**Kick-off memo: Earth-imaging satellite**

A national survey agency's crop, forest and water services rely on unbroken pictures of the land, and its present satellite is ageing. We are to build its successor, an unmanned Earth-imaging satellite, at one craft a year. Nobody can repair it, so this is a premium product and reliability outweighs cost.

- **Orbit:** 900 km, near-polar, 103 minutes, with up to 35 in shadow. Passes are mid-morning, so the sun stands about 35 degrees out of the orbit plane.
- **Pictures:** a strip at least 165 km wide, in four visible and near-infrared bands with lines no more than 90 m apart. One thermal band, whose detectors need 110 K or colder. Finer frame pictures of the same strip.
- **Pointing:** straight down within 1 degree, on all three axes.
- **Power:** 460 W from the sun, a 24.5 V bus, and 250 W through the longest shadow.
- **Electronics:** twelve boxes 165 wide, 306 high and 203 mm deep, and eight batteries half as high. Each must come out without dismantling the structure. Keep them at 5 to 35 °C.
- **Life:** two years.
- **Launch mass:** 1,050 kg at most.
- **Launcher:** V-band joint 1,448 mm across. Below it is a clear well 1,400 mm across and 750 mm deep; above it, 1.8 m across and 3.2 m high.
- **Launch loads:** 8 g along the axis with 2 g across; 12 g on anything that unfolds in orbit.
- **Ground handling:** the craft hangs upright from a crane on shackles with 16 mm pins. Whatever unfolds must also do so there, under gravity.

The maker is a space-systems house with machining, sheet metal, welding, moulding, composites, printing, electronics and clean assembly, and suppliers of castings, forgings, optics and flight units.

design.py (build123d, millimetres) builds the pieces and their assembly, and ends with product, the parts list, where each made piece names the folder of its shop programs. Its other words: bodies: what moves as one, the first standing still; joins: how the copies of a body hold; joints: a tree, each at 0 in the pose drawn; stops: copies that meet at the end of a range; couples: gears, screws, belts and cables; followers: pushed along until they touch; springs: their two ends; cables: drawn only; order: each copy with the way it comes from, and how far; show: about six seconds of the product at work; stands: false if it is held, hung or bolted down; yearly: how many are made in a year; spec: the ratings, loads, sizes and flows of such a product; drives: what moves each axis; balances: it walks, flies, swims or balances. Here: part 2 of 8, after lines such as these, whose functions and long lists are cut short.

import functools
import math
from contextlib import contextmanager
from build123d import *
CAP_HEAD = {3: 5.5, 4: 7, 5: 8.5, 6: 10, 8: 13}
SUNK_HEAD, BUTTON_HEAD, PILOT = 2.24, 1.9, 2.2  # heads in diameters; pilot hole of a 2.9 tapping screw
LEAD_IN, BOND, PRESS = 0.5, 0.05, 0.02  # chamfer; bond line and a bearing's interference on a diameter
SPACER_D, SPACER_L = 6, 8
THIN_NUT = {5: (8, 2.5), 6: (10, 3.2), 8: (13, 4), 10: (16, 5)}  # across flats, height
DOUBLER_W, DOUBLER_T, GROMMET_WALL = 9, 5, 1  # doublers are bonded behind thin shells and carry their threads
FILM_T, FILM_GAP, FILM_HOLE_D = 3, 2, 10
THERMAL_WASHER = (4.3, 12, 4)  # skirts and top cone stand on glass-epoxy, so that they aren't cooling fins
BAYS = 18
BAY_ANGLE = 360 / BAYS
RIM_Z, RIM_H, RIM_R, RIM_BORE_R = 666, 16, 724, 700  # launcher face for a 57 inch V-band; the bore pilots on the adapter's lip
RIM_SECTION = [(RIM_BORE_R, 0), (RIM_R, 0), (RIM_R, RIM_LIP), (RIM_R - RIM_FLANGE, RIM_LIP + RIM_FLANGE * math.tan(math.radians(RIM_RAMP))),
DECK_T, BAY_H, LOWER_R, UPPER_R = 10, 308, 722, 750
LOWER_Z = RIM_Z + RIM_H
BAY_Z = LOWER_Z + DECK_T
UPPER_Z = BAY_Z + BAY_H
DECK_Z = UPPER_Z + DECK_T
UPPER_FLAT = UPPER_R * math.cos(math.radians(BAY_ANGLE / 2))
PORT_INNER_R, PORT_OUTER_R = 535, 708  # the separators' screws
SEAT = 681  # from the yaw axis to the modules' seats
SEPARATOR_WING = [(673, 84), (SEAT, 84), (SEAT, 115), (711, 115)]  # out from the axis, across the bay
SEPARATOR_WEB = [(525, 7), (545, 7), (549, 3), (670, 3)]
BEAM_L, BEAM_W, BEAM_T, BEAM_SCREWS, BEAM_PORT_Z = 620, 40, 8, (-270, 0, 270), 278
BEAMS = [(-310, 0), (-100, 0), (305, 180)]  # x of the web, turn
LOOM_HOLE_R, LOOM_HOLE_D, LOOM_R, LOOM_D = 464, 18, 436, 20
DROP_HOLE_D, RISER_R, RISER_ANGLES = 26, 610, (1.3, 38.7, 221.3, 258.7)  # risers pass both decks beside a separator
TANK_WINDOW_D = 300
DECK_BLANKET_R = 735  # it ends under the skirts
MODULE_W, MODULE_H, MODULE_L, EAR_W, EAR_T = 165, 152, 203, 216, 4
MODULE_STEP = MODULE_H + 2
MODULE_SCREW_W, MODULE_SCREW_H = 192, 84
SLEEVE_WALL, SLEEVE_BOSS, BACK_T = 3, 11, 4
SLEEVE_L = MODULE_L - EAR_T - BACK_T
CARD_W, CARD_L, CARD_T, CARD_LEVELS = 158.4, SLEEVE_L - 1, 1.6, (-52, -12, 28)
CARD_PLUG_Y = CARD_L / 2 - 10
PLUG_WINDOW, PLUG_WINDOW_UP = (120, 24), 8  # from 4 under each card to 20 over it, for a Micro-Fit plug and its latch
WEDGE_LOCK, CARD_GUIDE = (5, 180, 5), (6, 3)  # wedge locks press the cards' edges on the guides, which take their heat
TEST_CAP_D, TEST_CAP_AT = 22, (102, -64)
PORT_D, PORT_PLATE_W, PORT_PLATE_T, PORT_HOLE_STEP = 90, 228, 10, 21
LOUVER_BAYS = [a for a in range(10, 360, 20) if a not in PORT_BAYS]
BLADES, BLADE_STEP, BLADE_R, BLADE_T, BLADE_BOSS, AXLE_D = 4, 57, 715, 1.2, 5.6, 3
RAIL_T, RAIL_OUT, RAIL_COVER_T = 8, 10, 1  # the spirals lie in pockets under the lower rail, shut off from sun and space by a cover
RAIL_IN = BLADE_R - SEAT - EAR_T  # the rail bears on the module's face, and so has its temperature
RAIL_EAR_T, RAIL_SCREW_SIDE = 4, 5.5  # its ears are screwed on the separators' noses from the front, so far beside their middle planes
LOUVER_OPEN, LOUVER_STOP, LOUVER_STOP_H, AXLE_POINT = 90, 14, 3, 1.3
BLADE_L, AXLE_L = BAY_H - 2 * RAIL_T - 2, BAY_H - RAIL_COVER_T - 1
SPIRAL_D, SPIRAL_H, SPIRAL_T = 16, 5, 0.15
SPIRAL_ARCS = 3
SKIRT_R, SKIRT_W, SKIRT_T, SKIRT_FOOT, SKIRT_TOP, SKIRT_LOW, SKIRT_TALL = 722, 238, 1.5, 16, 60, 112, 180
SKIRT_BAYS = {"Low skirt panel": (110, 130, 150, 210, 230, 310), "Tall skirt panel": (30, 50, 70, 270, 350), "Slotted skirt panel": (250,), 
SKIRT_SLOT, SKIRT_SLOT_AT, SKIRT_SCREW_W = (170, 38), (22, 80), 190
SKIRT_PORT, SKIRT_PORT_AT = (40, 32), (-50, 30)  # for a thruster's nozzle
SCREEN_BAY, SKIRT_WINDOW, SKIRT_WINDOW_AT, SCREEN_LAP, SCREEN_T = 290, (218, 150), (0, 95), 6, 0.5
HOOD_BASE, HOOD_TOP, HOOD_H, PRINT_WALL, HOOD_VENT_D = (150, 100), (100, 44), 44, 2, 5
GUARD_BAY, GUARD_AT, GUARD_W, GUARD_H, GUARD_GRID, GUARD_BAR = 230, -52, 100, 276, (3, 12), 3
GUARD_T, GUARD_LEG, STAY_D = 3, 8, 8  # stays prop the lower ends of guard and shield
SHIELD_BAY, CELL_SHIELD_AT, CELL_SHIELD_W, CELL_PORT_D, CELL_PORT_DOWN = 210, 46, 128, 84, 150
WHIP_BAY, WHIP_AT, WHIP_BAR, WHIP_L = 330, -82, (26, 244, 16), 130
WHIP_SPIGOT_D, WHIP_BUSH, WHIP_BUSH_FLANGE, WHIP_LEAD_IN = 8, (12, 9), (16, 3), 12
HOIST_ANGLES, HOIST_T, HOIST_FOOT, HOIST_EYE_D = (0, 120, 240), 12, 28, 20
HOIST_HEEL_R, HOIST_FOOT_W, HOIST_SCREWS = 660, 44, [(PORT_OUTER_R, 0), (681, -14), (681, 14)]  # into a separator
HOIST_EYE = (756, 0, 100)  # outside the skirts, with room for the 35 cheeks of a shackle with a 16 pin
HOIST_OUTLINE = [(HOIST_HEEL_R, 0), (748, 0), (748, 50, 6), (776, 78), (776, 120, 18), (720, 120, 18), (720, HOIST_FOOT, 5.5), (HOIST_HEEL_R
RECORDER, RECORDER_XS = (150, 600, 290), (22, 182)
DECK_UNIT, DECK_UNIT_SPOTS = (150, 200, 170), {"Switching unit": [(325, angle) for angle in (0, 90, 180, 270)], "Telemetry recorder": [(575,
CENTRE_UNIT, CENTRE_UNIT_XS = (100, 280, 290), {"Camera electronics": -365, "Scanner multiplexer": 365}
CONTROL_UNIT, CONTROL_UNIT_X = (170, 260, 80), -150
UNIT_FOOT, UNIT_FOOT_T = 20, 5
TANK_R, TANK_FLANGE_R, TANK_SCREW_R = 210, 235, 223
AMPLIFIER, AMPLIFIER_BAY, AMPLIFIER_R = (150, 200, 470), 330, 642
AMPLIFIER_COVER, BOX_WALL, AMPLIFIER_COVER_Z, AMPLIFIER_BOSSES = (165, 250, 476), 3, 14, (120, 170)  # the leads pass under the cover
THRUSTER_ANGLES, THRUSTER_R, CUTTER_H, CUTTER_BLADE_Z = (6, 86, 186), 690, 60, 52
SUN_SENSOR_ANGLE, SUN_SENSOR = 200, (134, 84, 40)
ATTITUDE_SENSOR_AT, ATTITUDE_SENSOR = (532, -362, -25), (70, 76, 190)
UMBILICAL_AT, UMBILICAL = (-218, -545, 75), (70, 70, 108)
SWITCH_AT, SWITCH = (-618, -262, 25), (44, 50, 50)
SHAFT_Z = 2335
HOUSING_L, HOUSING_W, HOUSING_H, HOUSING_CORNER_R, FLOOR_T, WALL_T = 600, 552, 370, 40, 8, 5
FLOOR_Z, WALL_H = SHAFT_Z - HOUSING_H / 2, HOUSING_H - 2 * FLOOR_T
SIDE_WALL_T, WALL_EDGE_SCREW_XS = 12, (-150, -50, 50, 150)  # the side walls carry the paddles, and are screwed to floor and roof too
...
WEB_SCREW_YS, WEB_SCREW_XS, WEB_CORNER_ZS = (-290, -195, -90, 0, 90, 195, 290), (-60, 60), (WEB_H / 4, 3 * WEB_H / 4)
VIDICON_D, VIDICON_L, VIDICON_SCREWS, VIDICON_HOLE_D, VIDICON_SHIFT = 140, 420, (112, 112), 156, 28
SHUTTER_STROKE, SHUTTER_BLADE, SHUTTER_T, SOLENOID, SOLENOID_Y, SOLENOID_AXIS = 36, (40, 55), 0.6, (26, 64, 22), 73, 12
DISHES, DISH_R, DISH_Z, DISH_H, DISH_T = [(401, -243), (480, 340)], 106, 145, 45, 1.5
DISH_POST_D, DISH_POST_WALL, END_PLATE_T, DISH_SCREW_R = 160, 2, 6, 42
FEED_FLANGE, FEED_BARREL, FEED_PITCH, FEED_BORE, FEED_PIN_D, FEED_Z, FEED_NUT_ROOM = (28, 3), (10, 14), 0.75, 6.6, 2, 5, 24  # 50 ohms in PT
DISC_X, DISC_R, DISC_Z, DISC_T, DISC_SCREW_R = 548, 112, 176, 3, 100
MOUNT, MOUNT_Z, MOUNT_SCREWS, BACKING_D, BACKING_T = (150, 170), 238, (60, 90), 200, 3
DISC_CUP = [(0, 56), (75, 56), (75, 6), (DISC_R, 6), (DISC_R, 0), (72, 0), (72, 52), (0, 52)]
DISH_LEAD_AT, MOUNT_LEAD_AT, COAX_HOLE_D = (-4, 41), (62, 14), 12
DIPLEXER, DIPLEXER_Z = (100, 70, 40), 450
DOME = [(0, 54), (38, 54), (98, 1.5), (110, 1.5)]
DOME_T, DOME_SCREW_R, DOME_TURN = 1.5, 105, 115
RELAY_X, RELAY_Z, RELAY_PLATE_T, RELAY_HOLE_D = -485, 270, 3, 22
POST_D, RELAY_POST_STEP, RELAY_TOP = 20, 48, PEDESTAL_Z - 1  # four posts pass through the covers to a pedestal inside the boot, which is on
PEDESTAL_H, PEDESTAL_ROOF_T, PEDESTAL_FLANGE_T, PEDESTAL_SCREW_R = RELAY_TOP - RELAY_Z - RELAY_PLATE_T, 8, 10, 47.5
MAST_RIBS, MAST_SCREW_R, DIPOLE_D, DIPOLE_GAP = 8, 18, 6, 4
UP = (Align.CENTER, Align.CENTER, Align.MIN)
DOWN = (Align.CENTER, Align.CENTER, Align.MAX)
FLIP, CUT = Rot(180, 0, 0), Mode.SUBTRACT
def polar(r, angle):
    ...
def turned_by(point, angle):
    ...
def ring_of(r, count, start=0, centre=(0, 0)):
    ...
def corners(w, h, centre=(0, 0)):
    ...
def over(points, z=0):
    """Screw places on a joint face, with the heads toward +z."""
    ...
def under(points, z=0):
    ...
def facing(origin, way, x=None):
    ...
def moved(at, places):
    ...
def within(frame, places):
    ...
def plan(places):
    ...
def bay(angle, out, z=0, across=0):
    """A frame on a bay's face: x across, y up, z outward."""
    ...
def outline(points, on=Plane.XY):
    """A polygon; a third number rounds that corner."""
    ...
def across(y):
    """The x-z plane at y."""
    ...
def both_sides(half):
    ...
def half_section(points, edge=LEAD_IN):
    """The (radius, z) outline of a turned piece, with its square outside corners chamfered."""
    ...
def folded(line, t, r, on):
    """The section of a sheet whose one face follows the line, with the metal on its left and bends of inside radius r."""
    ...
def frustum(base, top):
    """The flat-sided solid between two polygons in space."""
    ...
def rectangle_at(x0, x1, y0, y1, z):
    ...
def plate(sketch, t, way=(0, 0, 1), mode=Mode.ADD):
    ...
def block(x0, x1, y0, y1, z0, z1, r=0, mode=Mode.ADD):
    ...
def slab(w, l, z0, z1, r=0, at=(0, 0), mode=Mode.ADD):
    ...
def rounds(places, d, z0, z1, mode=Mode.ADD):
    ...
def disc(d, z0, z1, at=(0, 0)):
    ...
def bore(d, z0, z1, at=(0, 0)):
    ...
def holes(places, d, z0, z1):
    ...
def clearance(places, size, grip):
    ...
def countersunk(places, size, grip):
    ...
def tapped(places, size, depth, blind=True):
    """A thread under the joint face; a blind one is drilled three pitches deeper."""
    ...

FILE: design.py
def gear_outline(teeth, shift, z, phase=0):
    """Involute teeth of 20 degrees, the first on the x axis when phase is 0."""
    pressure, pitch_r = math.radians(20), GEAR_MODULE * teeth / 2
    base_r, root_r, tip_r = pitch_r * math.cos(pressure), pitch_r + GEAR_MODULE * (shift - 1.25), pitch_r + GEAR_MODULE * (shift + 1)
    thickness = GEAR_MODULE * (math.pi / 2 + 2 * shift * math.tan(pressure)) - BACKLASH

    def half_angle(r):
        roll = math.acos(min(base_r / r, 1))
        return math.degrees(thickness / (2 * pitch_r) + math.tan(pressure) - pressure - math.tan(roll) + roll)

    radii = (root_r, (root_r + tip_r) / 2 if root_r > base_r else pitch_r, tip_r)
    edges = []
    for k in range(teeth):
        middle = phase + k * 360 / teeth
        rising, falling = ([polar(r, middle + side * half_angle(r)) for r in radii[::-side]] for side in (-1, 1))
        following = polar(root_r, middle + 360 / teeth - half_angle(root_r))
        edges += [Edge.make_three_point_arc(*rising), Edge.make_line(rising[-1], falling[0]), Edge.make_three_point_arc(*falling), Edge.make_line(falling[-1], following)]
    return Pos(0, 0, z) * Face(Wire(edges))


def keyway(z, angle=180):
    """The place of a parallel key on the floor of its seat in the array shaft."""
    return bay(angle, ARRAY_SHAFT_D / 2 - KEY_DEPTH, z)


def hub_keyway(z0, z1):
    block(-HUB_KEYWAY_R, 0, -KEY[0] / 2, KEY[0] / 2, z0, z1, mode=CUT)


def unit_feet(size):
    return corners(size[0] - UNIT_FOOT, size[1] + UNIT_FOOT)


def boxed_unit(size, screw):
    """The case of a bought unit, standing on two feet with four holes."""
    slab(size[0], size[1], 0, size[2], 4)
    slab(size[0], size[1] + 2 * UNIT_FOOT, 0, UNIT_FOOT_T, 4)
    clearance(over(unit_feet(size)), screw, UNIT_FOOT_T)


# ================================================================ frames and screw patterns
VERTICES = [k * BAY_ANGLE for k in range(BAYS)]
INNER_PORTS, OUTER_PORTS = ring_of(PORT_INNER_R, BAYS), ring_of(PORT_OUTER_R, BAYS)
BAY_MIDDLE = BAY_Z + BAY_H / 2
HALF_BAY_ZS = (BAY_MIDDLE - MODULE_STEP / 2, BAY_MIDDLE + MODULE_STEP / 2)
HALF_EARS = corners(MODULE_SCREW_W, MODULE_SCREW_H)
FULL_EARS = corners(MODULE_SCREW_W, MODULE_SCREW_H + MODULE_STEP)
SLEEVE_PORTS = corners(MODULE_W - SLEEVE_BOSS, MODULE_H - SLEEVE_BOSS)
BLADE_XS = [(k - (BLADES - 1) / 2) * BLADE_STEP for k in range(BLADES)]
NOSE_R = turned_by((SEPARATOR_WING[-1][0], -SEPARATOR_WING[-1][1]), BAY_ANGLE / 2)[0]
RAIL_EAR = [(x, out - BLADE_R) for out, x in (turned_by((NOSE_R + t, -side), BAY_ANGLE / 2) for t, side in ((0, 14.3), (0, 1), (RAIL_EAR_T, 1), (RAIL_EAR_T, 12)))]
RAIL_OUTLINE = both_sides([(RAIL_EAR[0][0], -RAIL_IN, 2), (*RAIL_EAR[0], 2), RAIL_EAR[1], RAIL_EAR[2], (*RAIL_EAR[3], 2), (RAIL_EAR[3][0], RAIL_OUT, 2)])
LOUVERS = [Rot(0, 0, angle - 90) * Pos(0, BLADE_R, BAY_Z) for angle in LOUVER_BAYS]
RAIL_SCREWS = within(Pos(0, BLADE_R, 0), [bay(90 + side * BAY_ANGLE / 2, NOSE_R, RAIL_T / 2, -side * RAIL_SCREW_SIDE) for side in (-1, 1)])
BEAM_HOLES = [(BEAM_W * 0.6, y) for y in BEAM_SCREWS]
BEAM_PLACES = [Pos(x, 0, BAY_Z) * Rot(0, 0, turn) for x, turn in BEAMS]
BEAM_POINTS = [point for at in BEAM_PLACES for point in plan(moved(at, over(BEAM_HOLES)))]
LOOM_HOLES = ring_of(LOOM_HOLE_R, BAYS, BAY_ANGLE / 2)
SKIRT_HOLES = [facing((side * SKIRT_SCREW_W / 2, 0, SKIRT_FOOT - 6.5), (0, 1, 0)) for side in (-1, 1)]
SKIRTS = {angle: bay(angle, SKIRT_R, DECK_Z) for angles in (*SKIRT_BAYS.values(), [SCREEN_BAY]) for angle in angles}
EDGE_Z = UPPER_Z + DECK_T / 2
GUARD_PLACE, CELL_SHIELD_PLACE, WHIP_PLACE = (bay(angle, UPPER_FLAT, EDGE_Z, across) for angle, across in ((GUARD_BAY, GUARD_AT), (SHIELD_BAY, CELL_SHIELD_AT), (WHIP_BAY, WHIP_AT)))
WIDE_PAIR, CLOSE_PAIR = [(-35, 0), (35, 0)], [(-6, 0), (6, 0)]
GUARD_FEET = [(side * (GUARD_W - GUARD_LEG) / 2, BAY_Z + RAIL_T / 2 - EDGE_Z) for side in (-1, 1)]
SHIELD_FOOT = (0, 14 - GUARD_H)
GUARD_STAY_L, SHIELD_STAY_L = UPPER_FLAT + SPACER_L - BLADE_R - RAIL_OUT, UPPER_FLAT - SEAT - EAR_T - PORT_PLATE_T
EDGE_SCREWS = [*moved(GUARD_PLACE, over(WIDE_PAIR)), *moved(CELL_SHIELD_PLACE, over(WIDE_PAIR)), *moved(WHIP_PLACE, over(CLOSE_PAIR))]
RECORDERS = [Pos(x, 0, BAY_Z) for x in RECORDER_XS]
DECK_UNITS = [(name, Rot(0, 0, angle) * Pos(r, 0, DECK_Z)) for name, spots in DECK_UNIT_SPOTS.items() for r, angle in spots]
CENTRE_UNITS = [(name, Pos(x, 0, BAY_Z)) for name, x in CENTRE_UNIT_XS.items()]
CONTROL_UNIT_PLACE = Pos(CONTROL_UNIT_X, 0, FLOOR_Z + FLOOR_T)
AMPLIFIER_PLACE = Rot(0, 0, AMPLIFIER_BAY) * Pos(AMPLIFIER_R, 0, DECK_Z)
AMPLIFIER_TOP = AMPLIFIER_COVER_Z + AMPLIFIER_COVER[2]
AMPLIFIER_SCREWS = over(corners(*AMPLIFIER_BOSSES), AMPLIFIER_TOP)
HOISTS = [Rot(0, 0, angle) * Pos(0, 0, DECK_Z) for angle in HOIST_ANGLES]
HOIST_POINTS = [point for at in HOISTS for point in plan(moved(at, over(HOIST_SCREWS)))]
PLAIN_PORTS = [point for point, angle in zip(OUTER_PORTS, VERTICES) if angle not in HOIST_ANGLES]
TANK_SCREWS = ring_of(TANK_SCREW_R, 6, 15)
FOOT_PAIR = [(0, -22), (0, 22)]  # the two feet of a thruster, a gas jet or the cutter
THRUSTERS = [Rot(0, 0, angle) * Pos(THRUSTER_R, 0, DECK_Z) for angle in THRUSTER_ANGLES]
REST_PLACE = Rot(0, 0, 180) * Pos(0, 0, DECK_Z)
SUN_SENSOR_PLACE, SUN_SENSOR_FEET = Rot(0, 0, SUN_SENSOR_ANGLE) * Pos(735, 22, DECK_Z), [(-34, -47), (-16, -47)]
HUNG_UNITS = {name: (Pos(x, y, LOWER_Z) * Rot(0, 0, turn) * FLIP, size) for name, (x, y, turn), size in (
    ("Attitude sensor", ATTITUDE_SENSOR_AT, ATTITUDE_SENSOR), ("Umbilical box", UMBILICAL_AT, UMBILICAL), ("Separation switch", SWITCH_AT, SWITCH))}

FEET = [Rot(0, 0, angle + 60) * Pos(0, 0, DECK_Z) for angle in TRUSS_ANGLES]
FOOT_PINS = [bay(side * 60, TRUSS_R - EYE_W / 2, TRUSS_PIN_H, -side * TRUSS_FOOT) for side in (-1, 1)]
LUGS = [bay(angle, TRUSS_R - EYE_W / 2, FLOOR_Z - TRUSS_PIN_H) for angle in TRUSS_ANGLES]
LUG_PINS = over([(-TRUSS_TOP, 0), (TRUSS_TOP, 0)])
LUG_SCREWS = [facing((side * LUG_SCREW_STEP / 2, TRUSS_PIN_H, -LUG_W / 2), (0, 1, 0)) for side in (-1, 1)]
POST_CENTRE = (HOUSING_L / 2 - HOUSING_CORNER_R, HOUSING_W / 2 - HOUSING_CORNER_R)
POST_PORTS = corners(2 * (POST_CENTRE[0] + POST_PORT), 2 * (POST_CENTRE[1] + POST_PORT))
ROOF_Z = FLOOR_Z + HOUSING_H
SIDES = [Pos(0, 0, SHAFT_Z), Pos(0, 0, SHAFT_Z) * FLIP]  # the second paddle is the first, turned over about the roll axis
DRIVES = [side * facing((0, SIDE_WALL_T - HOUSING_W / 2, 0), (0, -1, 0), (1, 0, 0)) for side in SIDES]
ENDS = [bay(angle, HOUSING_L / 2 - WALL_T, SHAFT_Z) for angle in (0, 180)]
SIDE_WALL_HOLES, END_WALL_HOLES = ([(side * (half - WALL_SCREW_IN), z) for side in (-1, 1) for z in WALL_SCREW_ZS] for half in POST_CENTRE)
WALL_EDGE_POINTS = [(x, side * (HOUSING_W - SIDE_WALL_T) / 2) for side in (-1, 1) for x in WALL_EDGE_SCREW_XS]
WHEEL_SCREWS = ring_of(WHEEL_SCREW_R, 6, 30)
END_CARD, CARD_HOLES = Pos(DRIVE_CARD_X, 0, 0) * Rot(0, 0, 90) * FLIP, corners(*DRIVE_CARD_SCREWS)
JETS = [Pos(x, y, ROOF_Z) * Rot(0, 0, 0 if x > 0 else 180) for x, y in corners(2 * JET_AT[0], 2 * JET_AT[1])]
JETS += [Pos(x, y, ROOF_Z) * Rot(0, 0, math.copysign(90, y)) for x, y in corners(2 * ROLL_JET_AT[0], 2 * ROLL_JET_AT[1])]
PINION_AT = (GEAR_CENTRES, 0)
LID_SCREWS = [*[polar(CASE_SCREW_R, angle) for angle in (90, 180, 270)], (GEAR_CENTRES + 28, 0)]
MOUNT_POINTS = [polar(CASE_SCREW_R, angle) for angle in (50, 130, 230, 310)]
SNOUT_SCREWS, CAP_SCREWS = ring_of(SNOUT_SCREW_R, 8, 22.5), ring_of(CAP_SCREW_R, 6, 30)
SPLINE_SCREWS, CUP_SCREWS, STEPPER_SCREWS = ring_of(SPLINE_SCREW_R, 4, MOTOR_TURN), ring_of(CUP_SCREW_R, 6), corners(STEPPER_HOLES, STEPPER_HOLES)
SNOUT_PORT, SHAFT_PORT = bay(270, SLIP_RING_D / 2 + 0.3, SLIP_RING_SOCKET_Z), bay(90, ARRAY_SHAFT_BORE / 2 + 0.5, LEAD_HOLE_Z)
POT_SCREWS, POST_SCREWS, DOWELS = ring_of(POT_SCREW_R, 2, 90), ring_of(POST_SCREW_R, 3, 60), [(GEAR_CENTRES + 14, 22), polar(CASE_SCREW_R, 205)]

ROOTS = [side * facing((0, -ROOT_Y, 0), (1, 0, 0), (0, -1, 0)) for side in SIDES]  # x outward, y along the fold, z to the white side
FOLD = Pos(HINGE_X, 0, -HINGE_DROP)
PANELS = [at * FOLD * Rot(0, STOWED, 0) for at in ROOTS]
FORK_X = ROOT_W - HINGE_X
FORK_SCREWS = [facing((FORK_X, side * FORK_SCREW_STEP / 2, HINGE_DROP), (1, 0, 0)) for side in (-1, 1)]
BRACKET_SCREWS = [facing((-ROOT_NOTCH, y, HINGE_DROP), (1, 0, 0)) for y in BRACKET_SCREW_YS]
CLAMP = facing((0, 0, 0), (1, 0, 0), (0, 0, 1))
CLAMP_SCREWS = under([(0, y) for y in CLAMP_SCREW_YS])
PINCH_SCREWS = [facing((0, side * PINCH_Y, CLAMP_CAP_L / 2 - CLAMP_L), (1, 0, 0)) for side in (-1, 1)]
FOLD_MOTOR = facing((0, FOLD_MOTOR_Y, 0), (0, -1, 0), (1, 0, 0))
DIODE_SCREWS = corners(DIODE_PLATE[0] - 24, DIODE_PLATE[1] - 24)


def on_back(x, y):
    """A place on the paddle's white back, which falls off beyond the creases."""
    beyond = max(abs(y) - PANEL_CREASE, 0)
    return Pos(x, y, BACK_Z - beyond * math.tan(math.radians(TAPER))) * Rot(-math.copysign(TAPER, y) if beyond else 0, 0, 0)


LATCHES = [Pos(PANEL_TO, y, BACK_Z) for y in EYE_YS]
LATCH_SHIMS = [LATCHES[0] * Pos(LATCH_SCREW_X, 0, 0) * FLIP, LATCHES[-1] * Pos(LATCH_SCREW_X, 0, 0) * Rot(0, 180, 0)]
LATCH_SCREWS = over(corners(LATCH_SCREW_STEP, LATCH_SCREW_STEP, (LATCH_SCREW_X, 0)))
BOLT = facing((BOLT_X, JAW_Y, BOLT_Z), (0, -1, 0), (-1, 0, 1))  # on the lower jaw: z up the bolt, x toward the line
DOG_SCREWS = [facing((x, DOG_OUTLINE[2], DOG_T / 2), (0, -1, 0)) for x in (0, LINE_OFFSET)]
CUTTER_PLACE = Pos(*plan([PANELS[0] * LATCHES[0] * BOLT * Pos(LINE_OFFSET, 0, 0)])[0], DECK_Z) * Rot(0, 0, 180)
LATCH_INSERTS = [Pos(x, y, on_back(x, y).position.Z) for at in LATCHES for x, y in plan(moved(at, LATCH_SCREWS))]
LEAF_SCREWS = [on_back(x, y) for y in HINGE_YS for x in LEAF_SCREW_XS]
ARM_SCREWS = [on_back(x, side * ARM_W / 4) for x in ARM_SCREW_XS for side in (-1, 1)]
DIODE_POSTS = moved(on_back(*DIODE_PLATE_AT), over(DIODE_SCREWS))
SHOES = [Pos(SHOE_X, side * PANEL_HALF, 0) * Rot(0, 0, 90 - 90 * side) for side in (1, -1)]  # at the end that is down
SHOE_SCREWS = within(SHOES[0], [on_back(SHOE_X + side * SHOE_W / 4, PANEL_HALF - SHOE_SCREW_IN) for side in (-1, 1)])
REST_DOWELS = plan(within(REST_PLACE, [at * Pos(SHOE_X, 0, PANEL_Z - LOCATING_DOWEL[0] / 2) for at in PANELS]))
INSERTS = [(3, 8, [*LATCH_INSERTS, *DIODE_POSTS, *[at * place for at in SHOES for place in SHOE_SCREWS]]), (4, 14, LEAF_SCREWS + ARM_SCREWS)]  # potted in the core: thread, depth, places

SCANNER = Pos(SCANNER_X, 0, SCANNER_Z)

SCANNER_RAILS = [Pos(SCANNER_X + side * (SCANNER_W + SIDE_T) / 2, RAIL_MIDDLE, SCANNER_Z + SIDE_TOP) * Rot(0, 0, 90 - 90 * side) for side in (-1, 1)]
RAIL_TIES, RAIL_BOLTS = over([(0, y) for y in SCANNER_SCREW_YS]), under([(RAIL_BOLT_OUT, y) for y in RAIL_BOLT_YS], SCANNER_RAIL[2])
SCANNER_BOLTS = [at * place for at in SCANNER_RAILS for place in RAIL_BOLTS]
SIDE_PLATES = [SCANNER * facing((x, 0, 0), (1, 0, 0), (0, 1, 0)) for x in (-SCANNER_W / 2 - SIDE_T, SCANNER_W / 2)]
BULKHEADS = [SCANNER * facing((0, y + BULKHEAD_T, 0), (0, -1, 0), (1, 0, 0)) for y in (AFT_Y, PRIMARY_Y, SPIDER_Y)]
MIRROR = SCANNER * Pos(0, MIRROR_Y, 0) * Rot(-45, 0, 0) * Pos(0, 0, MIRROR_T / 2)
BRIDGE = MIRROR * Pos(0, 0, BRIDGE_Z)
PIVOTS = [MIRROR * facing((side * (SCANNER_W / 2 - HOLDER[2]), 0, 0), (side, 0, 0), (0, 0, 1)) for side in (-1, 1)]
HOLDER_SET_SCREW, MIRROR_SET_SCREWS = bay(0, HOLDER[0] / 2, HOLDER[2] / 2), over([(side * (TRUNNION_X - 6), 0) for side in (-1, 1)], MIRROR_T / 2)
HOLDER_BOLTS = [at * place for at in PIVOTS for place in over(HOLDER_SCREWS, HOLDER[2])]
STRIKER_SEATS = over([(0, -STRIKER_Y), (0, STRIKER_Y)], MIRROR_T / 2)
HUB_SCREWS, CELL_SCREWS = ring_of(HUB_SCREW_R, 3, 90), ring_of(CELL_SCREW_R, 3, 90)


def edge_screws(step, t):
    return [facing((side * SCANNER_W / 2, y, t / 2), (side, 0, 0)) for side in (-1, 1) for y in (-step / 2, step / 2)]


BULKHEAD_SCREWS, BRIDGE_SCREWS = edge_screws(BULKHEAD_SCREW_H, BULKHEAD_T), edge_screws(BRIDGE_L - 70, SIDE_T)
FRAME_SCREWS = [*[place for at in BULKHEADS[:2] for place in moved(at, BULKHEAD_SCREWS)], *moved(BRIDGE, BRIDGE_SCREWS)]
DETECTOR_POINTS = corners(*DETECTOR_SCREWS, (0, DETECTOR_UP))
COOLER = Pos(COOLER_X, 0, 0) * bay(270, COOLER_Y)
COOLER_DOWELS = [(COOLER_X + x, COOLER_FRAME_T / 2 - COOLER_Y) for x in COOLER_DOWEL_XS]
GUSSETS = [facing((COOLER_X + x, -COOLER_Y, 0), (1, 0, 0), (0, 1, 0)) for x in (-COOLER_HALF - COOLER_FRAME_T, COOLER_HALF)]
GUSSET_TOPS = [facing((x, LOWER_Z, COOLER_FRAME_T / 2), (0, 1, 0)) for x in GUSSET_BOLTS]
GUSSET_SCREWS = [facing((side * COOLER_HALF, z, -COOLER_FRAME_T / 2), (side, 0, 0)) for side in (-1, 1) for z in GUSSET_SCREW_ZS]
COOLER_POINTS, PATCH_SCREWS = plan([at * place for at in GUSSETS for place in GUSSET_TOPS]), ring_of(PATCH_SCREW_R, 3, 30)
DOOR = COOLER * Pos(0, DOOR_AXIS_Z, -COOLER_FRAME_T / 2) * Rot(0, 0, 90)  # x up the door, y along its hinge, z outward
DOOR_FORK_X, DOOR_FACE = COOLER_FOOT_Z - DOOR_AXIS_Z, DOOR_Z + DOOR_T
DOOR_FORK_SCREWS = [facing((DOOR_FORK_X, side * FORK_SCREW_STEP / 2, 0), (-1, 0, 0)) for side in (-1, 1)]
DOOR_HINGE_YS, DOOR_LATCH_YS = (-DOOR_HINGE_STEP, 0, DOOR_HINGE_STEP), (-DOOR_LATCH_STEP / 2, DOOR_LATCH_STEP / 2)
DOOR_MOTOR, DOOR_MOTOR_SCREWS = facing((0, LEAF_W / 2 + 0.2 + DOOR_BRACKET_T, 0), (0, -1, 0), (1, 0, 0)), ring_of(DOOR_MOTOR_SCREW_R, 4, 45)
DOOR_PAD_SCREWS = over([(x, side * DOOR_SCREW_W / 2) for x in DOOR_SCREW_XS for side in (-1, 1)], DOOR_FACE)
DOOR_SWITCH_SEAT = facing((DOOR_SWITCH_AT[0], LEAF_W / 2 + 0.2 + DOOR_BRACKET_T, DOOR_SWITCH_AT[1]), (0, 1, 0))
CAMERAS = [(CAMERA_X, side * CAMERA_STEP / 2) for side in (-1, 1)]
CAMERA_SIDES = [Pos(x, y, 0) * Rot(0, 0, 0 if y > 0 else 180) for x, y in CAMERAS]  # y outward
CAMERA_AXES = [at * Pos(0, 0, COVER_Z) * Rot(SPLAY, 0, 0) * Pos(0, 0, -COVER_Z) for at in CAMERA_SIDES]
VIDICON_HOLES = plan([at * Pos(0, -VIDICON_SHIFT, 0) for at in CAMERA_SIDES])
SHUTTER_LEAD_Y = SOLENOID_Y + SOLENOID[1] + 6
WEB_FLOOR = Pos(CAMERA_X, 0, LOWER_Z - WEB_H)
SIDE_WEBS, END_WEBS = ([WEB_FLOOR * bay(angle + half, out) for half in (0, 180)] for angle, out in ((0, WEB_SPAN / 2), (90, WEB_END_Y - WEB_T / 2)))
WEB_CORNER_SCREWS = over([(side * WEB_END_Y, z) for side in (-1, 1) for z in WEB_CORNER_ZS])
WEB_POINTS = plan([at * Pos(u, 0, WEB_T / 2) for webs, us in ((SIDE_WEBS, WEB_SCREW_YS), (END_WEBS, WEB_SCREW_XS)) for at in webs for u in us])
CAMERA_RING_SCREWS = ring_of(CAMERA_RING_SCREW_R, 6, 15)
SOLENOIDS = [Pos(0, SOLENOID_Y, TRAY_FLOOR), Rot(0, 0, 180) * Pos(0, SOLENOID_Y, TRAY_FLOOR + 2)]
SOLENOID_FEET = [(side * (SOLENOID[0] / 2 + 6), SOLENOID[1] / 2) for side in (-1, 1)]
DISH_SCREWS = ring_of(DISH_SCREW_R, 6, 10)
RELAY_POSTS, PEDESTAL_SCREWS = corners(RELAY_POST_STEP, RELAY_POST_STEP, (RELAY_X, 0)), ring_of(PEDESTAL_SCREW_R, 4)
HANGING_POINTS = [*COOLER_POINTS, *RELAY_POSTS]
STAND_POINTS = [*corners(*MOUNT_SCREWS, (DISC_X, 0)), *[(x + u, y + v) for x, y in DISHES for u, v in DISH_SCREWS[1::2]]]
SEAM_STEP = (SEAM_TO - SEAM_FROM - 70) / (2 * SEAM_SCREWS - 1)
SEAM_POINTS = [(SEAM_FROM + 20 + k * SEAM_STEP, (k % 2 - 0.5) * SEAM_W / 2) for k in range(2 * SEAM_SCREWS)]
SHIELD_POINTS = corners(*SHIELD_SCREWS, (SCANNER_X + 2, SHIELD_PLATE_Y))
DOME_PLACE, DOME_SCREWS = Pos(*DRUM_AT, DRUM_Z) * FLIP, over(ring_of(DOME_SCREW_R, 3, DOME_TURN))
TOP_CONE_SCREWS, COMMAND_SCREWS, GAS_TANK_SCREWS = ring_of(TOP_CONE_SCREW_R, 6, 30), ring_of(COMMAND_SCREW_R, 3), ring_of(GAS_TANK_SCREW_R, 4, 45)
CONE_CENTRE = (0, CONE_Z - COOLER_Z)
CONE_SCREWS = ring_of(CONE_SCREW_R, 6)
COOLER_SCREWS, DISC_SCREWS, MAST_SCREWS = ring_of(COOLER_SCREW_R, 6), ring_of(DISC_SCREW_R, 8, 22.5), ring_of(MAST_SCREW_R, 3)
DIPLEXER_PLACE = facing((DISC_X + 20, -MOUNT[1] / 2, DIPLEXER_Z), (0, -1, 0), (1, 0, 0))
DIPLEXER_PORT = DIPLEXER_PLACE * FLIP
WHIP_SEAT = facing((0, 8 - WHIP_BAR[1], WHIP_BAR[2] / 2), (0, -1, 0), (1, 0, 0))
FEEDS = {  # the radiating face of each antenna, and its thickness
    **{f"dish {k}": (Pos(*at, DISH_Z + DISH_H - DISH_T) * FLIP, DISH_T) for k, at in enumerate(DISHES, 1)},
    "disc": (Pos(DISC_X, 0, DISC_Z + DISC_T + DISC_CUP[-1][1]) * FLIP, DISC_CUP[0][1] - DISC_CUP[-1][1]),
    "dome": (DOME_PLACE * Pos(0, 0, DOME[0][1]), DOME_T),
}


def on_rim(step, side, along):
    """A place under the deck on a terrace's outline: x along it, y inward."""
    points = COVER_STEPS[step][1]
    start, end = Vector(*points[side]), Vector(*points[(side + 1) % len(points)])
    way = (end - start).normalized()
    return facing(start + way * along + Vector(0, 0, LOWER_Z), (0, 0, 1), way)


def on_wall(rim, down, depth=0):
    """A place on a cover's drafted wall, so far under its rim and its outside: x up the wall, z outward."""
    return rim * Rot(COVER_DRAFT, 0, 0) * facing((0, depth, -down), (0, -1, 0), (0, 0, 1))


CLEATS = [on_rim(*where) for where in CLEAT_SPOTS]
CLEAT_SCREW, CLEAT_BOLTS = on_wall(Location(), CLEAT_SCREW_DOWN, COVER_T), under([(side * CLEAT_W / 4, CLEAT_FOOT - 3) for side in (-1, 1)])
SEAM_STRIPS = [  # what the long strip leaves of the seam, and the seams beside the waveguide and along the cameras' wall
    ("Short seam strip", Pos(-368, 0, PEDESTAL_Z) * FLIP), ("Short seam strip", Pos(RIBS[-1][0], -68, COVER_Z) * Rot(0, 0, 90) * FLIP),
    ("Wall seam strip", on_wall(on_rim(0, 11, COVER_STEPS[0][1][11][1]), 381)), ("Long seam strip", on_wall(on_rim(5, 5, COVER_STEPS[5][1][5][1]), 150)),
    ("Long seam strip", on_wall(on_rim(0, 11, 531), 327) * Rot(0, 0, 90)),
]
LAP_STRIPS = under(RIBS, COVER_Z)


def seam_screws(length, count):
    return over([(10 - length / 2 + k * (length - 20) / (count - 1), (k % 2 - 0.5) * SEAM_W / 2) for k in range(count)])


STRIP_SCREWS = [*[at * place for name, at in SEAM_STRIPS for place in seam_screws(*SHORT_SEAMS[name])], *[at * place for at in LAP_STRIPS for place in over(RIB_SCREWS)]]

OPENINGS = (STOWED - CANT, STOWED + CANT)
PLUNGER_SEATS, STOP_SEATS = ([facing((x, FOLD_MOTOR_Y, z), (0, 1, 0)) for x, z in (polar(r, angle + opening - STOWED) for opening in OPENINGS)] for r, angle in ((LATCH_R, LATCH_ANGLE), (STOP_R, STOP_ANGLE)))
LEAF_SET_SCREW, ARM_SET_SCREW = facing((-DOOR_HUB_R, 2, 0), (-1, 0, 0)), facing((-ARM_HUB_R, -2, 0), (-1, 0, 0))
WAVE_SET_SCREW, CHOPPER_SET_SCREW = bay(0, WAVE_HUB_D / 2, WAVE_HUB_H - 2.3), bay(0, CHOPPER[1][0], 17)
BLADE_SCREW = facing((0, 0, 0), (0, -1, 0))
RELEASE_NUTS = [DOOR * Pos(DOOR_LATCH_X, y, COOLER_FRAME_T / 2) for y in DOOR_LATCH_YS]
FLOOR_LOOM_HOLES = [(0, -60), (200, -120), (225, -236)]
ROOF_LOOM_HOLES = [(160, 0), *plan([at * Pos(-28, 0, 0) for at in JETS])]
WALL_LOOM_HOLES = [DRIVE_LOOM_AT, (PITCH_WHEEL_X, -110)]
BEAM_PORTS = [facing((0, y, BEAM_PORT_Z), (1, 0, 0)) for _, y in CAMERAS]
RISERS = [polar(RISER_R, angle) for angle in RISER_ANGLES]
DISH_LEAD = (DISHES[0][0] + DISH_LEAD_AT[0], DISHES[0][1] + DISH_LEAD_AT[1])
LOWER_LOOM_HOLES = {"dish": DISH_LEAD, "dome": (-241, 380), "relay": (-445, 0), "scanner": (280, -352), "door": (335, -312)}
FOLD_SCREWS = ring_of(FOLD_SCREW_R, 4, 45)


# ================================================================ standard parts
@functools.cache
def make_screw(kind, d, length):
    with BuildPart() as screw:
        disc(d, -length, 0)
        chamfer(screw.edges().sort_by(Axis.Z)[0], 0.12 * d)
        if kind == "Cap":
            disc(CAP_HEAD[d], 0, d)
        elif kind == "Button":
            revolve(outline([(0, 0), (BUTTON_HEAD * d / 2, 0), (BUTTON_HEAD * d / 2, 0.1 * d), (0.8 * d, 0.3 * d), (0.4 * d, 0.55 * d), (0, 0.55 * d)], Plane.XZ), Axis.Z)
        elif kind == "Countersunk":
            Cone(d / 2, SUNK_HEAD * d / 2, (SUNK_HEAD - 1) * d / 2, align=DOWN)
        elif kind == "Tapping":
            revolve(outline([(0, 0), (0.95 * d, 0), (0.95 * d, 0.5 * d), (0.6 * d, 0.8 * d), (0, 0.8 * d)], Plane.XZ), Axis.Z)
        with BuildSketch(Plane.XY.offset(screw.part.bounding_box().max.Z)):
            RegularPolygon((0.42 if kind == "Cap" else 0.28) * d, 6)
        extrude(amount=-0.45 * d, mode=CUT)
    return screw.part


def ring(bore_d, d, width, edge=0.0):
    with BuildPart() as part:
        revolve(half_section([(bore_d / 2, 0), (d / 2, 0), (d / 2, width), (bore_d / 2, width)], edge), Axis.Z)
    return part.part


def inner_ring(size):
    return ring(size[0], size[0] + 0.32 * (size[1] - size[0]), size[2])


def outer_ring(size):
    return ring(size[0] + 0.32 * (size[1] - size[0]) + 0.2, size[1], size[2], 0.3)


def make_spacer():
    return ring(3.2, SPACER_D, SPACER_L)


@functools.cache
def make_grommet(d, t):
    return ring(d - 2 * GROMMET_WALL, d - BOND, t, 0.3)


def thin_nut(d, sizes=None):
    flats, height = sizes or THIN_NUT[d]
    with BuildPart() as nut:
        with BuildSketch():
            RegularPolygon(flats / 2, 6, major_radius=False)
            Circle(d / 2, mode=CUT)
        extrude(amount=height)
    return nut.part


def make_jam_nut():
    return thin_nut(8)


def make_latch_nut():
    return thin_nut(6)


def make_feed_nut():
    return thin_nut(FEED_BARREL[0])


def make_switch_nut():
    return thin_nut(DOOR_SWITCH[0])


def make_plunger_nut():
    return thin_nut(PLUNGER_D, PLUNGER_NUT)


def make_large_washer():
    return ring(*LARGE_WASHER)


def make_thermal_washer():
    return ring(*THERMAL_WASHER)


def make_locating_dowel():
    return ring(0, *LOCATING_DOWEL, 0.6)


def make_diamond_pin():
    d, length = LOCATING_DOWEL
    relief = [(DIAMOND_LAND / 2, d / 2), (DIAMOND_W / 2, 0), (DIAMOND_LAND / 2, -d / 2), (d, -d / 2), (d, d / 2)]
    with BuildPart() as pin:
        add(make_locating_dowel())
        for side in (-1, 1):
            plate(outline([(side * x, y) for x, y in relief], Plane.XY.offset(length - DOWEL_PROUD)), DOWEL_PROUD, mode=CUT)
    return pin.part


def doubler_strip(step, count):
    with BuildPart() as strip:
        block(-DOUBLER_W / 2, (count - 1) * step + DOUBLER_W / 2, -DOUBLER_W / 2, DOUBLER_W / 2, 0, DOUBLER_T, 3)
        tapped(under([(k * step, 0) for k in range(count)]), 3, DOUBLER_T, False)
    return strip.part


def doubler_ring(r):
    with BuildPart() as hoop:
        disc(2 * r + DOUBLER_W, 0, DOUBLER_T)
        bore(2 * r - DOUBLER_W, 0, DOUBLER_T)
        tapped(under(ring_of(r, 3)), 3, DOUBLER_T, False)
    return hoop.part


# ================================================================ sensory ring
def make_lower_deck():
    with BuildPart() as deck:
        disc(2 * LOWER_R, 0, DECK_T)
        holes(over(VIDICON_HOLES), VIDICON_HOLE_D, 0, DECK_T)
        holes(over(COOLER_DOWELS), LOCATING_DOWEL[0] + 0.05, 0, DECK_T)
        holes(over([*LOWER_LOOM_HOLES.values(), *RISERS]), LOOM_HOLE_D, 0, DECK_T)
        clearance(over(OUTER_PORTS), 6, DECK_T)
        for points, size in ((INNER_PORTS, 6), (BEAM_POINTS, 5)):
            countersunk(under(points, DECK_T), size, DECK_T)
        countersunk(over(HANGING_POINTS + STAND_POINTS), 5, DECK_T)
        countersunk(over(WEB_POINTS), 6, DECK_T)
        countersunk(over(SHROUD_POSTS), 4, DECK_T)
        tapped(over(plan(SCANNER_BOLTS), DECK_T), 6, DECK_T, False)
        tapped(over(plan([at * place for at in CLEATS for place in CLEAT_BOLTS]), DECK_T), 4, DECK_T, False)
        tapped(over([p for at in RECORDERS for p in plan(moved(at, over(unit_feet(RECORDER))))], DECK_T), 6, DECK_T, False)
        tapped(over([p for at, size in (*HUNG_UNITS.values(), *[(at, CENTRE_UNIT) for _, at in CENTRE_UNITS]) for p in plan(moved(at, over(unit_feet(size))))], DECK_T), 5, DECK_T, False)
    return deck.part


def make_upper_deck():
    threads = {
        6: [(Location(), TANK_SCREWS), (REST_PLACE, REST_SCREWS), *[(at, FOOT_SCREWS) for at in FEET]],
        5: [*[(at, unit_feet(DECK_UNIT)) for _, at in DECK_UNITS], (AMPLIFIER_PLACE, unit_feet(AMPLIFIER))],
        4: [*[(at, FOOT_PAIR) for at in (*THRUSTERS, CUTTER_PLACE)], (SUN_SENSOR_PLACE, SUN_SENSOR_FEET), *[(Location(), plan(moved(at, SKIRT_HOLES))) for at in SKIRTS.values()]],
    }
    with BuildPart() as deck:
        with BuildSketch():
            RegularPolygon(UPPER_R, BAYS)
        extrude(amount=DECK_T)
        bore(TANK_WINDOW_D, 0, DECK_T)
        holes(over(LOOM_HOLES), DROP_HOLE_D, 0, DECK_T)
        holes(over(RISERS), LOOM_HOLE_D, 0, DECK_T)
        clearance(over(HOIST_POINTS), 8, DECK_T)
        for points, size in ((INNER_PORTS + PLAIN_PORTS, 6), (BEAM_POINTS, 5)):
            countersunk(over(points), size, DECK_T)
        for size, patterns in threads.items():
            tapped(over([p for at, points in patterns for p in plan(moved(at, over(points)))], DECK_T), size, DECK_T, False)
        tapped(moved(Pos(0, 0, -UPPER_Z), EDGE_SCREWS), 3, 9)
    return deck.part


def make_separation_ring():
    with BuildPart() as rim:
        revolve(outline(RIM_SECTION, Plane.XZ), Axis.Z)
        countersunk(under(OUTER_PORTS, RIM_H), 6, RIM_H)
    return rim.part


def separator(hoist_screws):
    half = [*SEPARATOR_WEB, *[turned_by((out, -side), BAY_ANGLE / 2) for out, side in SEPARATOR_WING]]
    ports = [(PORT_INNER_R, 0), (PORT_OUTER_R, 0)]
    with BuildPart() as web:
        plate(outline([*[(x, -y) for x, y in half], *reversed(half)]), BAY_H)
        tapped(over([p for p in ports if p not in hoist_screws], BAY_H) + under(ports), 6, 18)
        if hoist_screws:
            tapped(over(hoist_screws, BAY_H), 8, 24)
        for side in (-1, 1):
            seats = [bay(side * BAY_ANGLE / 2, SEAT, z - BAY_Z + k * MODULE_SCREW_H / 2, -side * MODULE_SCREW_W / 2) for z in HALF_BAY_ZS for k in (-1, 1)]
            tapped(seats, 4, 16, False)
            tapped([bay(0, NOSE_R, z, side * RAIL_SCREW_SIDE) for z in (RAIL_T / 2, BAY_H - RAIL_T / 2)], 3, 7)  # for the louvers
    return web.part


def make_separator():
    return separator([])


def make_hoist_separator():
    return separator(HOIST_SCREWS)


def make_crossbeam():
    section = [(0, 0), (BEAM_W, 0), (BEAM_W, BEAM_T), (BEAM_T, BEAM_T), (BEAM_T, BAY_H - BEAM_T), (BEAM_W, BAY_H - BEAM_T), (BEAM_W, BAY_H), (0, BAY_H)]
    with BuildPart() as beam:
        plate(outline(section, across(-BEAM_L / 2)), BEAM_L, (0, 1, 0))
        tapped(over(BEAM_HOLES, BAY_H) + under(BEAM_HOLES), 5, BEAM_T, False)
        holes(BEAM_PORTS, LOOM_HOLE_D, 0, BEAM_T)
    return beam.part


def bay_unit(height, ears):
    with BuildPart() as unit:
        slab(MODULE_W, height, EAR_T - MODULE_L, 0, 3)
        slab(EAR_W, height, 0, EAR_T, 4)
        slab(50, 18, EAR_T - MODULE_L - 8, 0, 4, (0, height / 2 - 40))  # socket
        clearance(over(ears), 4, EAR_T)
    return unit.part


def make_battery_module():
    return bay_unit(MODULE_H, HALF_EARS)


def make_full_bay_unit():
    return bay_unit(MODULE_H + MODULE_STEP, FULL_EARS)

def make_module_sleeve():
    inner, (w, t) = MODULE_W / 2 - SLEEVE_WALL, CARD_GUIDE
    with BuildPart() as sleeve:
        with BuildSketch(Plane.XY.offset(-SLEEVE_L)):
            Rectangle(MODULE_W, MODULE_H)
            Rectangle(2 * inner, MODULE_H - 2 * SLEEVE_WALL, mode=CUT)
            with Locations(*SLEEVE_PORTS):
                Rectangle(SLEEVE_BOSS, SLEEVE_BOSS)
            with Locations(*[(side * (inner - w / 2), level + rise) for side in (-1, 1) for level in CARD_LEVELS for rise in (-t / 2, CARD_T + WEDGE_LOCK[2] + t / 2)]):
                Rectangle(w, t)  # card guides
        extrude(amount=SLEEVE_L)
        tapped(over(SLEEVE_PORTS) + under(SLEEVE_PORTS, -SLEEVE_L), 3, 9)
    return sleeve.part


def make_module_face():
    with BuildPart() as face:
        slab(EAR_W, MODULE_H, 0, EAR_T, 4)
        clearance(over(HALF_EARS), 4, EAR_T)
        countersunk(over(SLEEVE_PORTS), 3, EAR_T)
    return face.part


def make_module_back():
    with BuildPart() as back:
        slab(MODULE_W, MODULE_H, 0, BACK_T, 2)
        for level in CARD_LEVELS:
            slab(*PLUG_WINDOW, 0, BACK_T, 4, (0, level + PLUG_WINDOW_UP), CUT)
        countersunk(under(SLEEVE_PORTS, BACK_T), 3, BACK_T)
    return back.part


def make_regulator_card():
    with BuildPart() as card:
        slab(CARD_W, CARD_L, 0, CARD_T)
        holes(over([(side * 2.35, CARD_PLUG_Y + 4.32) for side in (-1, 1)]), 3, 0, CARD_T)  # for the pegs of a Micro-Fit header
    return card.part


def make_wedge_lock():
    with BuildPart() as lock:
        slab(*WEDGE_LOCK[:2], 0, WEDGE_LOCK[2])
    return lock.part


def make_port_plate():
    with BuildPart() as port:
        slab(PORT_PLATE_W, MODULE_H, 0, PORT_PLATE_T, 4)
        bore(PORT_D, 0, PORT_PLATE_T)
        clearance(over([(side * MODULE_SCREW_W / 2, k * PORT_HOLE_STEP) for side in (-1, 1) for k in range(-2, 3)]), 4, PORT_PLATE_T)
    return port.part


def make_test_socket_cap():
    return ring(0, TEST_CAP_D, 5, 1)


def rail_strip(z0, z1):
    plate(outline(RAIL_OUTLINE, Plane.XY.offset(z0)), z1 - z0)


def louver_rail(z):
    rail_strip(z, RAIL_T)
    holes(over([(x, 0) for x in BLADE_XS]), AXLE_D + 0.05, z, RAIL_T)
    clearance(RAIL_SCREWS, 3, RAIL_EAR_T)


def make_louver_rail_cover():
    with BuildPart() as cover:
        rail_strip(0, RAIL_COVER_T)
    return cover.part


def make_louver_rail():
    back = BLADE_BOSS / 2 - BLADE_T
    with BuildPart() as rail:
        louver_rail(RAIL_COVER_T)
        holes(over([(x, 0) for x in BLADE_XS], RAIL_COVER_T), SPIRAL_D, 0, SPIRAL_H)
        with BuildSketch(Plane.XY.offset(RAIL_T)):  # a blade's back meets one end of its lug when shut, and the other when open
            with Locations(*[(x, 0) for x in BLADE_XS]):
                add(outline([(-back, back), (-back, -LOUVER_STOP), (LOUVER_STOP, -LOUVER_STOP, 8), (LOUVER_STOP, back)]))
                Circle(SPIRAL_D / 2 + 1, mode=CUT)
        extrude(amount=LOUVER_STOP_H)
    return rail.part


def make_louver_top_rail():
    with BuildPart() as rail:
        louver_rail(0)
    return rail.part


def make_louver_blade():
    with BuildPart() as blade:
        with BuildSketch():
            Rectangle(BLADE_BOSS, BLADE_BOSS)
            with Locations((0, (BLADE_BOSS - BLADE_T) / 2)):
                Rectangle(BLADE_STEP - 1.2, BLADE_T)
            Circle((AXLE_D + 2 * BOND) / 2, mode=CUT)
        extrude(amount=BLADE_L)
    return blade.part


def make_louver_axle():
    with BuildPart() as axle:
        disc(AXLE_D, 0, AXLE_L)
        chamfer(axle.edges().filter_by(GeomType.CIRCLE), AXLE_POINT)  # in ground tests it stands on its point
    return axle.part


def make_bimetal_spiral():
    strip, first, last = SPIRAL_T, (AXLE_D + BOND) / 2, (SPIRAL_D - BOND) / 2
    step = (last - first - strip) / SPIRAL_ARCS
    with BuildPart() as spiral:
        with BuildSketch():
            for r in (last, first + strip + 0.1):  # its closed outer and inner turns
                Circle(r)
                Circle(r - strip - 0.1, mode=CUT)
            for k in range(SPIRAL_ARCS):
                with Locations(((-1) ** k * step / 2, 0)):
                    add(outline([(-9, 0), (9, 0), (9, (-1) ** k * 9), (-9, (-1) ** k * 9)]) & ring_sketch(first + (k + 0.5) * step, strip))
        extrude(amount=SPIRAL_H - 1)
    return spiral.part


def ring_sketch(r, width):
    with BuildSketch() as sketch:
        Circle(r + width)
        Circle(r, mode=CUT)
    return sketch.sketch


# ================================================================ what stands on the decks
def footprint(places, x0, x1, y0, y1):
    """The cut-out in a blanket for what stands in it at each place."""
    with Locations(*[Pos(0, 0, -at.position.Z) * at * Pos((x0 + x1) / 2, (y0 + y1) / 2, 0) for at in places]):
        Box(x1 - x0 + 2 * FILM_GAP, y1 - y0 + 2 * FILM_GAP, FILM_T, align=UP, mode=CUT)


def make_deck_blanket():
    unit_w, unit_l, amplifier_l = DECK_UNIT[0] / 2, DECK_UNIT[1] / 2 + UNIT_FOOT, AMPLIFIER[1] / 2 + UNIT_FOOT
    with BuildPart() as blanket:
        with BuildSketch():
            RegularPolygon(DECK_BLANKET_R, BAYS)
        extrude(amount=FILM_T)
        bore(2 * (TANK_FLANGE_R + FILM_GAP), 0, FILM_T)
        holes(over(LOOM_HOLES), DROP_HOLE_D, 0, FILM_T)
        holes(over(RISERS), LOOM_HOLE_D, 0, FILM_T)
        footprint([at for _, at in DECK_UNITS], -unit_w, unit_w, -unit_l, unit_l)
        footprint([AMPLIFIER_PLACE], -AMPLIFIER[0] / 2, AMPLIFIER[0], -amplifier_l, amplifier_l)
        footprint(FEET, FOOT_FROM, FOOT_TO, -58, 58)
        footprint(HOISTS, HOIST_HEEL_R, UPPER_R, -HOIST_FOOT_W / 2, HOIST_FOOT_W / 2)
        footprint(THRUSTERS, -15, 15, -29, 29)
        footprint([REST_PLACE], REST_RS[0], UPPER_R, -REST_W / 2, REST_W / 2)
        footprint([CUTTER_PLACE], -20, 20, -32, 32)
        footprint([SUN_SENSOR_PLACE], -42, 12, -56, -38)
    return blanket.part


def skirt(height, slot=None, slot_at=None):
    line = [(THERMAL_WASHER[2], SKIRT_FOOT), (THERMAL_WASHER[2], 0), (height, 0), (height, -SKIRT_TOP)]
    sector = both_sides([(SKIRT_W / 2, SKIRT_FOOT), (SKIRT_W / 2, -6), (SKIRT_W / 2 - 19, -SKIRT_TOP)])
    with BuildPart() as panel:
        plate(folded(line, SKIRT_T, 2, Plane.YZ.offset(-SKIRT_W / 2)), SKIRT_W, (1, 0, 0))
        plate(outline(sector, across(0)), height + SKIRT_T, (0, 1, 0), Mode.INTERSECT)
        clearance(SKIRT_HOLES, 4, THERMAL_WASHER[2] + SKIRT_T)
        if slot:
            slab(*slot, 0, SKIRT_T, 4, slot_at, CUT)
    return panel.part


def make_low_skirt_panel():
    return skirt(SKIRT_LOW)


def make_tall_skirt_panel():
    return skirt(SKIRT_TALL)


def make_slotted_skirt_panel():
    return skirt(SKIRT_LOW, SKIRT_SLOT, SKIRT_SLOT_AT)


def make_ported_skirt_panel():
    return skirt(SKIRT_TALL, SKIRT_PORT, SKIRT_PORT_AT)


def make_screened_skirt_panel():
    return skirt(SKIRT_TALL, SKIRT_WINDOW, SKIRT_WINDOW_AT)


def make_skirt_screen():
    with BuildPart() as screen:
        slab(*[side + 2 * SCREEN_LAP for side in SKIRT_WINDOW], -SCREEN_T, 0, 4, SKIRT_WINDOW_AT)
    return screen.part


def make_blanket_hood():
    def hood(wall):
        (w, h), (top_w, top_h) = ((a / 2 - 1.5 * wall, b / 2 - 1.5 * wall) for a, b in (HOOD_BASE, HOOD_TOP))
        return frustum(rectangle_at(-w, w, -h, h, 0), rectangle_at(-top_w, top_w, 14 - top_h, 14 + top_h, HOOD_H - wall))

    with BuildPart() as cover:
        add(hood(0))
        fillet([e for e in cover.edges() if e.center().Z > 1], 5)
        add(hood(PRINT_WALL + 1), mode=CUT)
        holes([facing((0, 0, HOOD_H / 3), (0, 1, 0))], HOOD_VENT_D, 0, HOOD_BASE[1])  # lets the air out on the way up
    return cover.part


def make_louver_guard():
    columns, rows = GUARD_GRID
    step = ((GUARD_W - 2 * GUARD_LEG + GUARD_BAR) / columns, (GUARD_H - 16) / rows)
    with BuildPart() as guard:
        with BuildSketch():
            with Locations((0, 6 - GUARD_H / 2)):
                Rectangle(GUARD_W, GUARD_H)
            for x, y in GUARD_FEET:
                with Locations((x, (y - GUARD_LEG / 2) / 2)):
                    Rectangle(GUARD_LEG, GUARD_LEG / 2 - y)
            with Locations((0, 6 - GUARD_H + GUARD_BAR / 2 + rows * step[1] / 2)):
                with GridLocations(*step, columns, rows):
                    Rectangle(step[0] - GUARD_BAR, step[1] - GUARD_BAR, mode=CUT)
        extrude(amount=GUARD_T)
        clearance(over(WIDE_PAIR + GUARD_FEET), 3, GUARD_T)
    return guard.part


def stay(length):
    with BuildPart() as rod:
        disc(STAY_D, -length, 0)
        tapped(over([(0, 0)]), 3, 9)
    return rod.part


def make_guard_stay():
    return stay(GUARD_STAY_L)


def make_shield_stay():
    return stay(SHIELD_STAY_L)


def make_test_cell_shield():
    half = CELL_SHIELD_W / 2
    with BuildPart() as shield:
        plate(folded([(-half, 14), (-half, 0), (half, 0), (half, 14)], SKIRT_T, 2, across(6 - GUARD_H)), GUARD_H, (0, 1, 0))
        bore(CELL_PORT_D, 0, SKIRT_T, (0, -CELL_PORT_DOWN))
        clearance(over([*WIDE_PAIR, SHIELD_FOOT]), 3, SKIRT_T)
    return shield.part


def make_test_cell_panel():
    with BuildPart() as panel:
        slab(CELL_PORT_D + 12, CELL_PORT_D + 12, -2, 0, 2)
        for offset in (-14, 14):
            slab(1.5, CELL_PORT_D, -0.4, 0, 0, (offset, 0), CUT)
            slab(CELL_PORT_D, 1.5, -0.4, 0, 0, (0, offset), CUT)
    return panel.part


def make_beacon_pad():
    with BuildPart() as pad:
        slab(WHIP_BAR[0], DECK_T, 0, SPACER_L, 1)
        clearance(over(CLOSE_PAIR), 3, SPACER_L)
    return pad.part


def make_beacon_arm():
    w, l, t = WHIP_BAR
    with BuildPart() as arm:
        block(-w / 2, w / 2, 8 - l, 8, 0, t)
        clearance(over(CLOSE_PAIR), 3, t)
        holes([WHIP_SEAT], WHIP_BUSH[0] + 0.1, -18, 0)
        holes([WHIP_SEAT * bay(180, 0, -WHIP_LEAD_IN)], 4.5, 0, w / 2)
    return arm.part


def make_whip_bush():
    with BuildPart() as bush:
        disc(WHIP_BUSH[0], -WHIP_BUSH[1], 0)
        disc(WHIP_BUSH_FLANGE[0], 0, WHIP_BUSH_FLANGE[1])
        bore(WHIP_SPIGOT_D + 0.1, -WHIP_BUSH[1], WHIP_BUSH_FLANGE[1])
    return bush.part


def make_beacon_whip():
    with BuildPart() as whip:
        revolve(half_section([(0, -12), (WHIP_SPIGOT_D / 2, -12), (WHIP_SPIGOT_D / 2, 0), (8, 0), (8, 8), (2.5, WHIP_L), (0, WHIP_L)]), Axis.Z)
    return whip.part


def make_hoist_lug():
    with BuildPart() as lug:
        plate(outline(HOIST_OUTLINE, across(-HOIST_T / 2)), HOIST_T, (0, 1, 0))
        holes([facing(HOIST_EYE, (0, 1, 0))], HOIST_EYE_D, -HOIST_T, HOIST_T)
        block(HOIST_HEEL_R, PORT_OUTER_R + 8, -HOIST_FOOT_W / 2, HOIST_FOOT_W / 2, 0, HOIST_FOOT)
        clearance(over(HOIST_SCREWS), 8, HOIST_FOOT)
    return lug.part


def make_video_recorder():
    with BuildPart() as recorder:
        boxed_unit(RECORDER, 6)
    return recorder.part


def make_deck_unit():
    with BuildPart() as unit:
        boxed_unit(DECK_UNIT, 5)
    return unit.part


def make_centre_unit():
    with BuildPart() as unit:
        boxed_unit(CENTRE_UNIT, 5)
    return unit.part


def make_wideband_amplifier():
    with BuildPart() as amplifier:
        boxed_unit(AMPLIFIER, 5)
        rounds(over(plan(AMPLIFIER_SCREWS)), 14, AMPLIFIER[2], AMPLIFIER_TOP)
        tapped(AMPLIFIER_SCREWS, 4, 12, False)
    return amplifier.part


def box_tube(w, l, h):
    slab(w, l, 0, h, 2 * BOX_WALL)
    slab(w - 2 * BOX_WALL, l - 2 * BOX_WALL, 0, h, BOX_WALL, mode=CUT)


def make_amplifier_cover():
    with BuildPart() as cover:
        box_tube(*AMPLIFIER_COVER)
    return cover.part


def make_amplifier_cover_lid():
    with BuildPart() as lid:
        slab(*AMPLIFIER_COVER[:2], 0, BOX_WALL, 2 * BOX_WALL)
        clearance(over(plan(AMPLIFIER_SCREWS)), 4, BOX_WALL)
    return lid.part


def tank(r, flange_r, screws, size):
    with BuildPart() as vessel:
        with Locations((0, 0, r + 10)):
            Sphere(r)
        revolve(outline([(0.6 * r, 0), (flange_r, 0), (flange_r, UNIT_FOOT_T), (0.9 * r, UNIT_FOOT_T), (0.9 * r, 0.7 * r), (0.87 * r, 0.7 * r), (0.87 * r, UNIT_FOOT_T), (0.6 * r, UNIT_FOOT_T)], Plane.XZ), Axis.Z)
        clearance(over(screws), size, UNIT_FOOT_T)
    return vessel.part


def make_hydrazine_tank():
    return tank(TANK_R, TANK_FLANGE_R, TANK_SCREWS, 6)
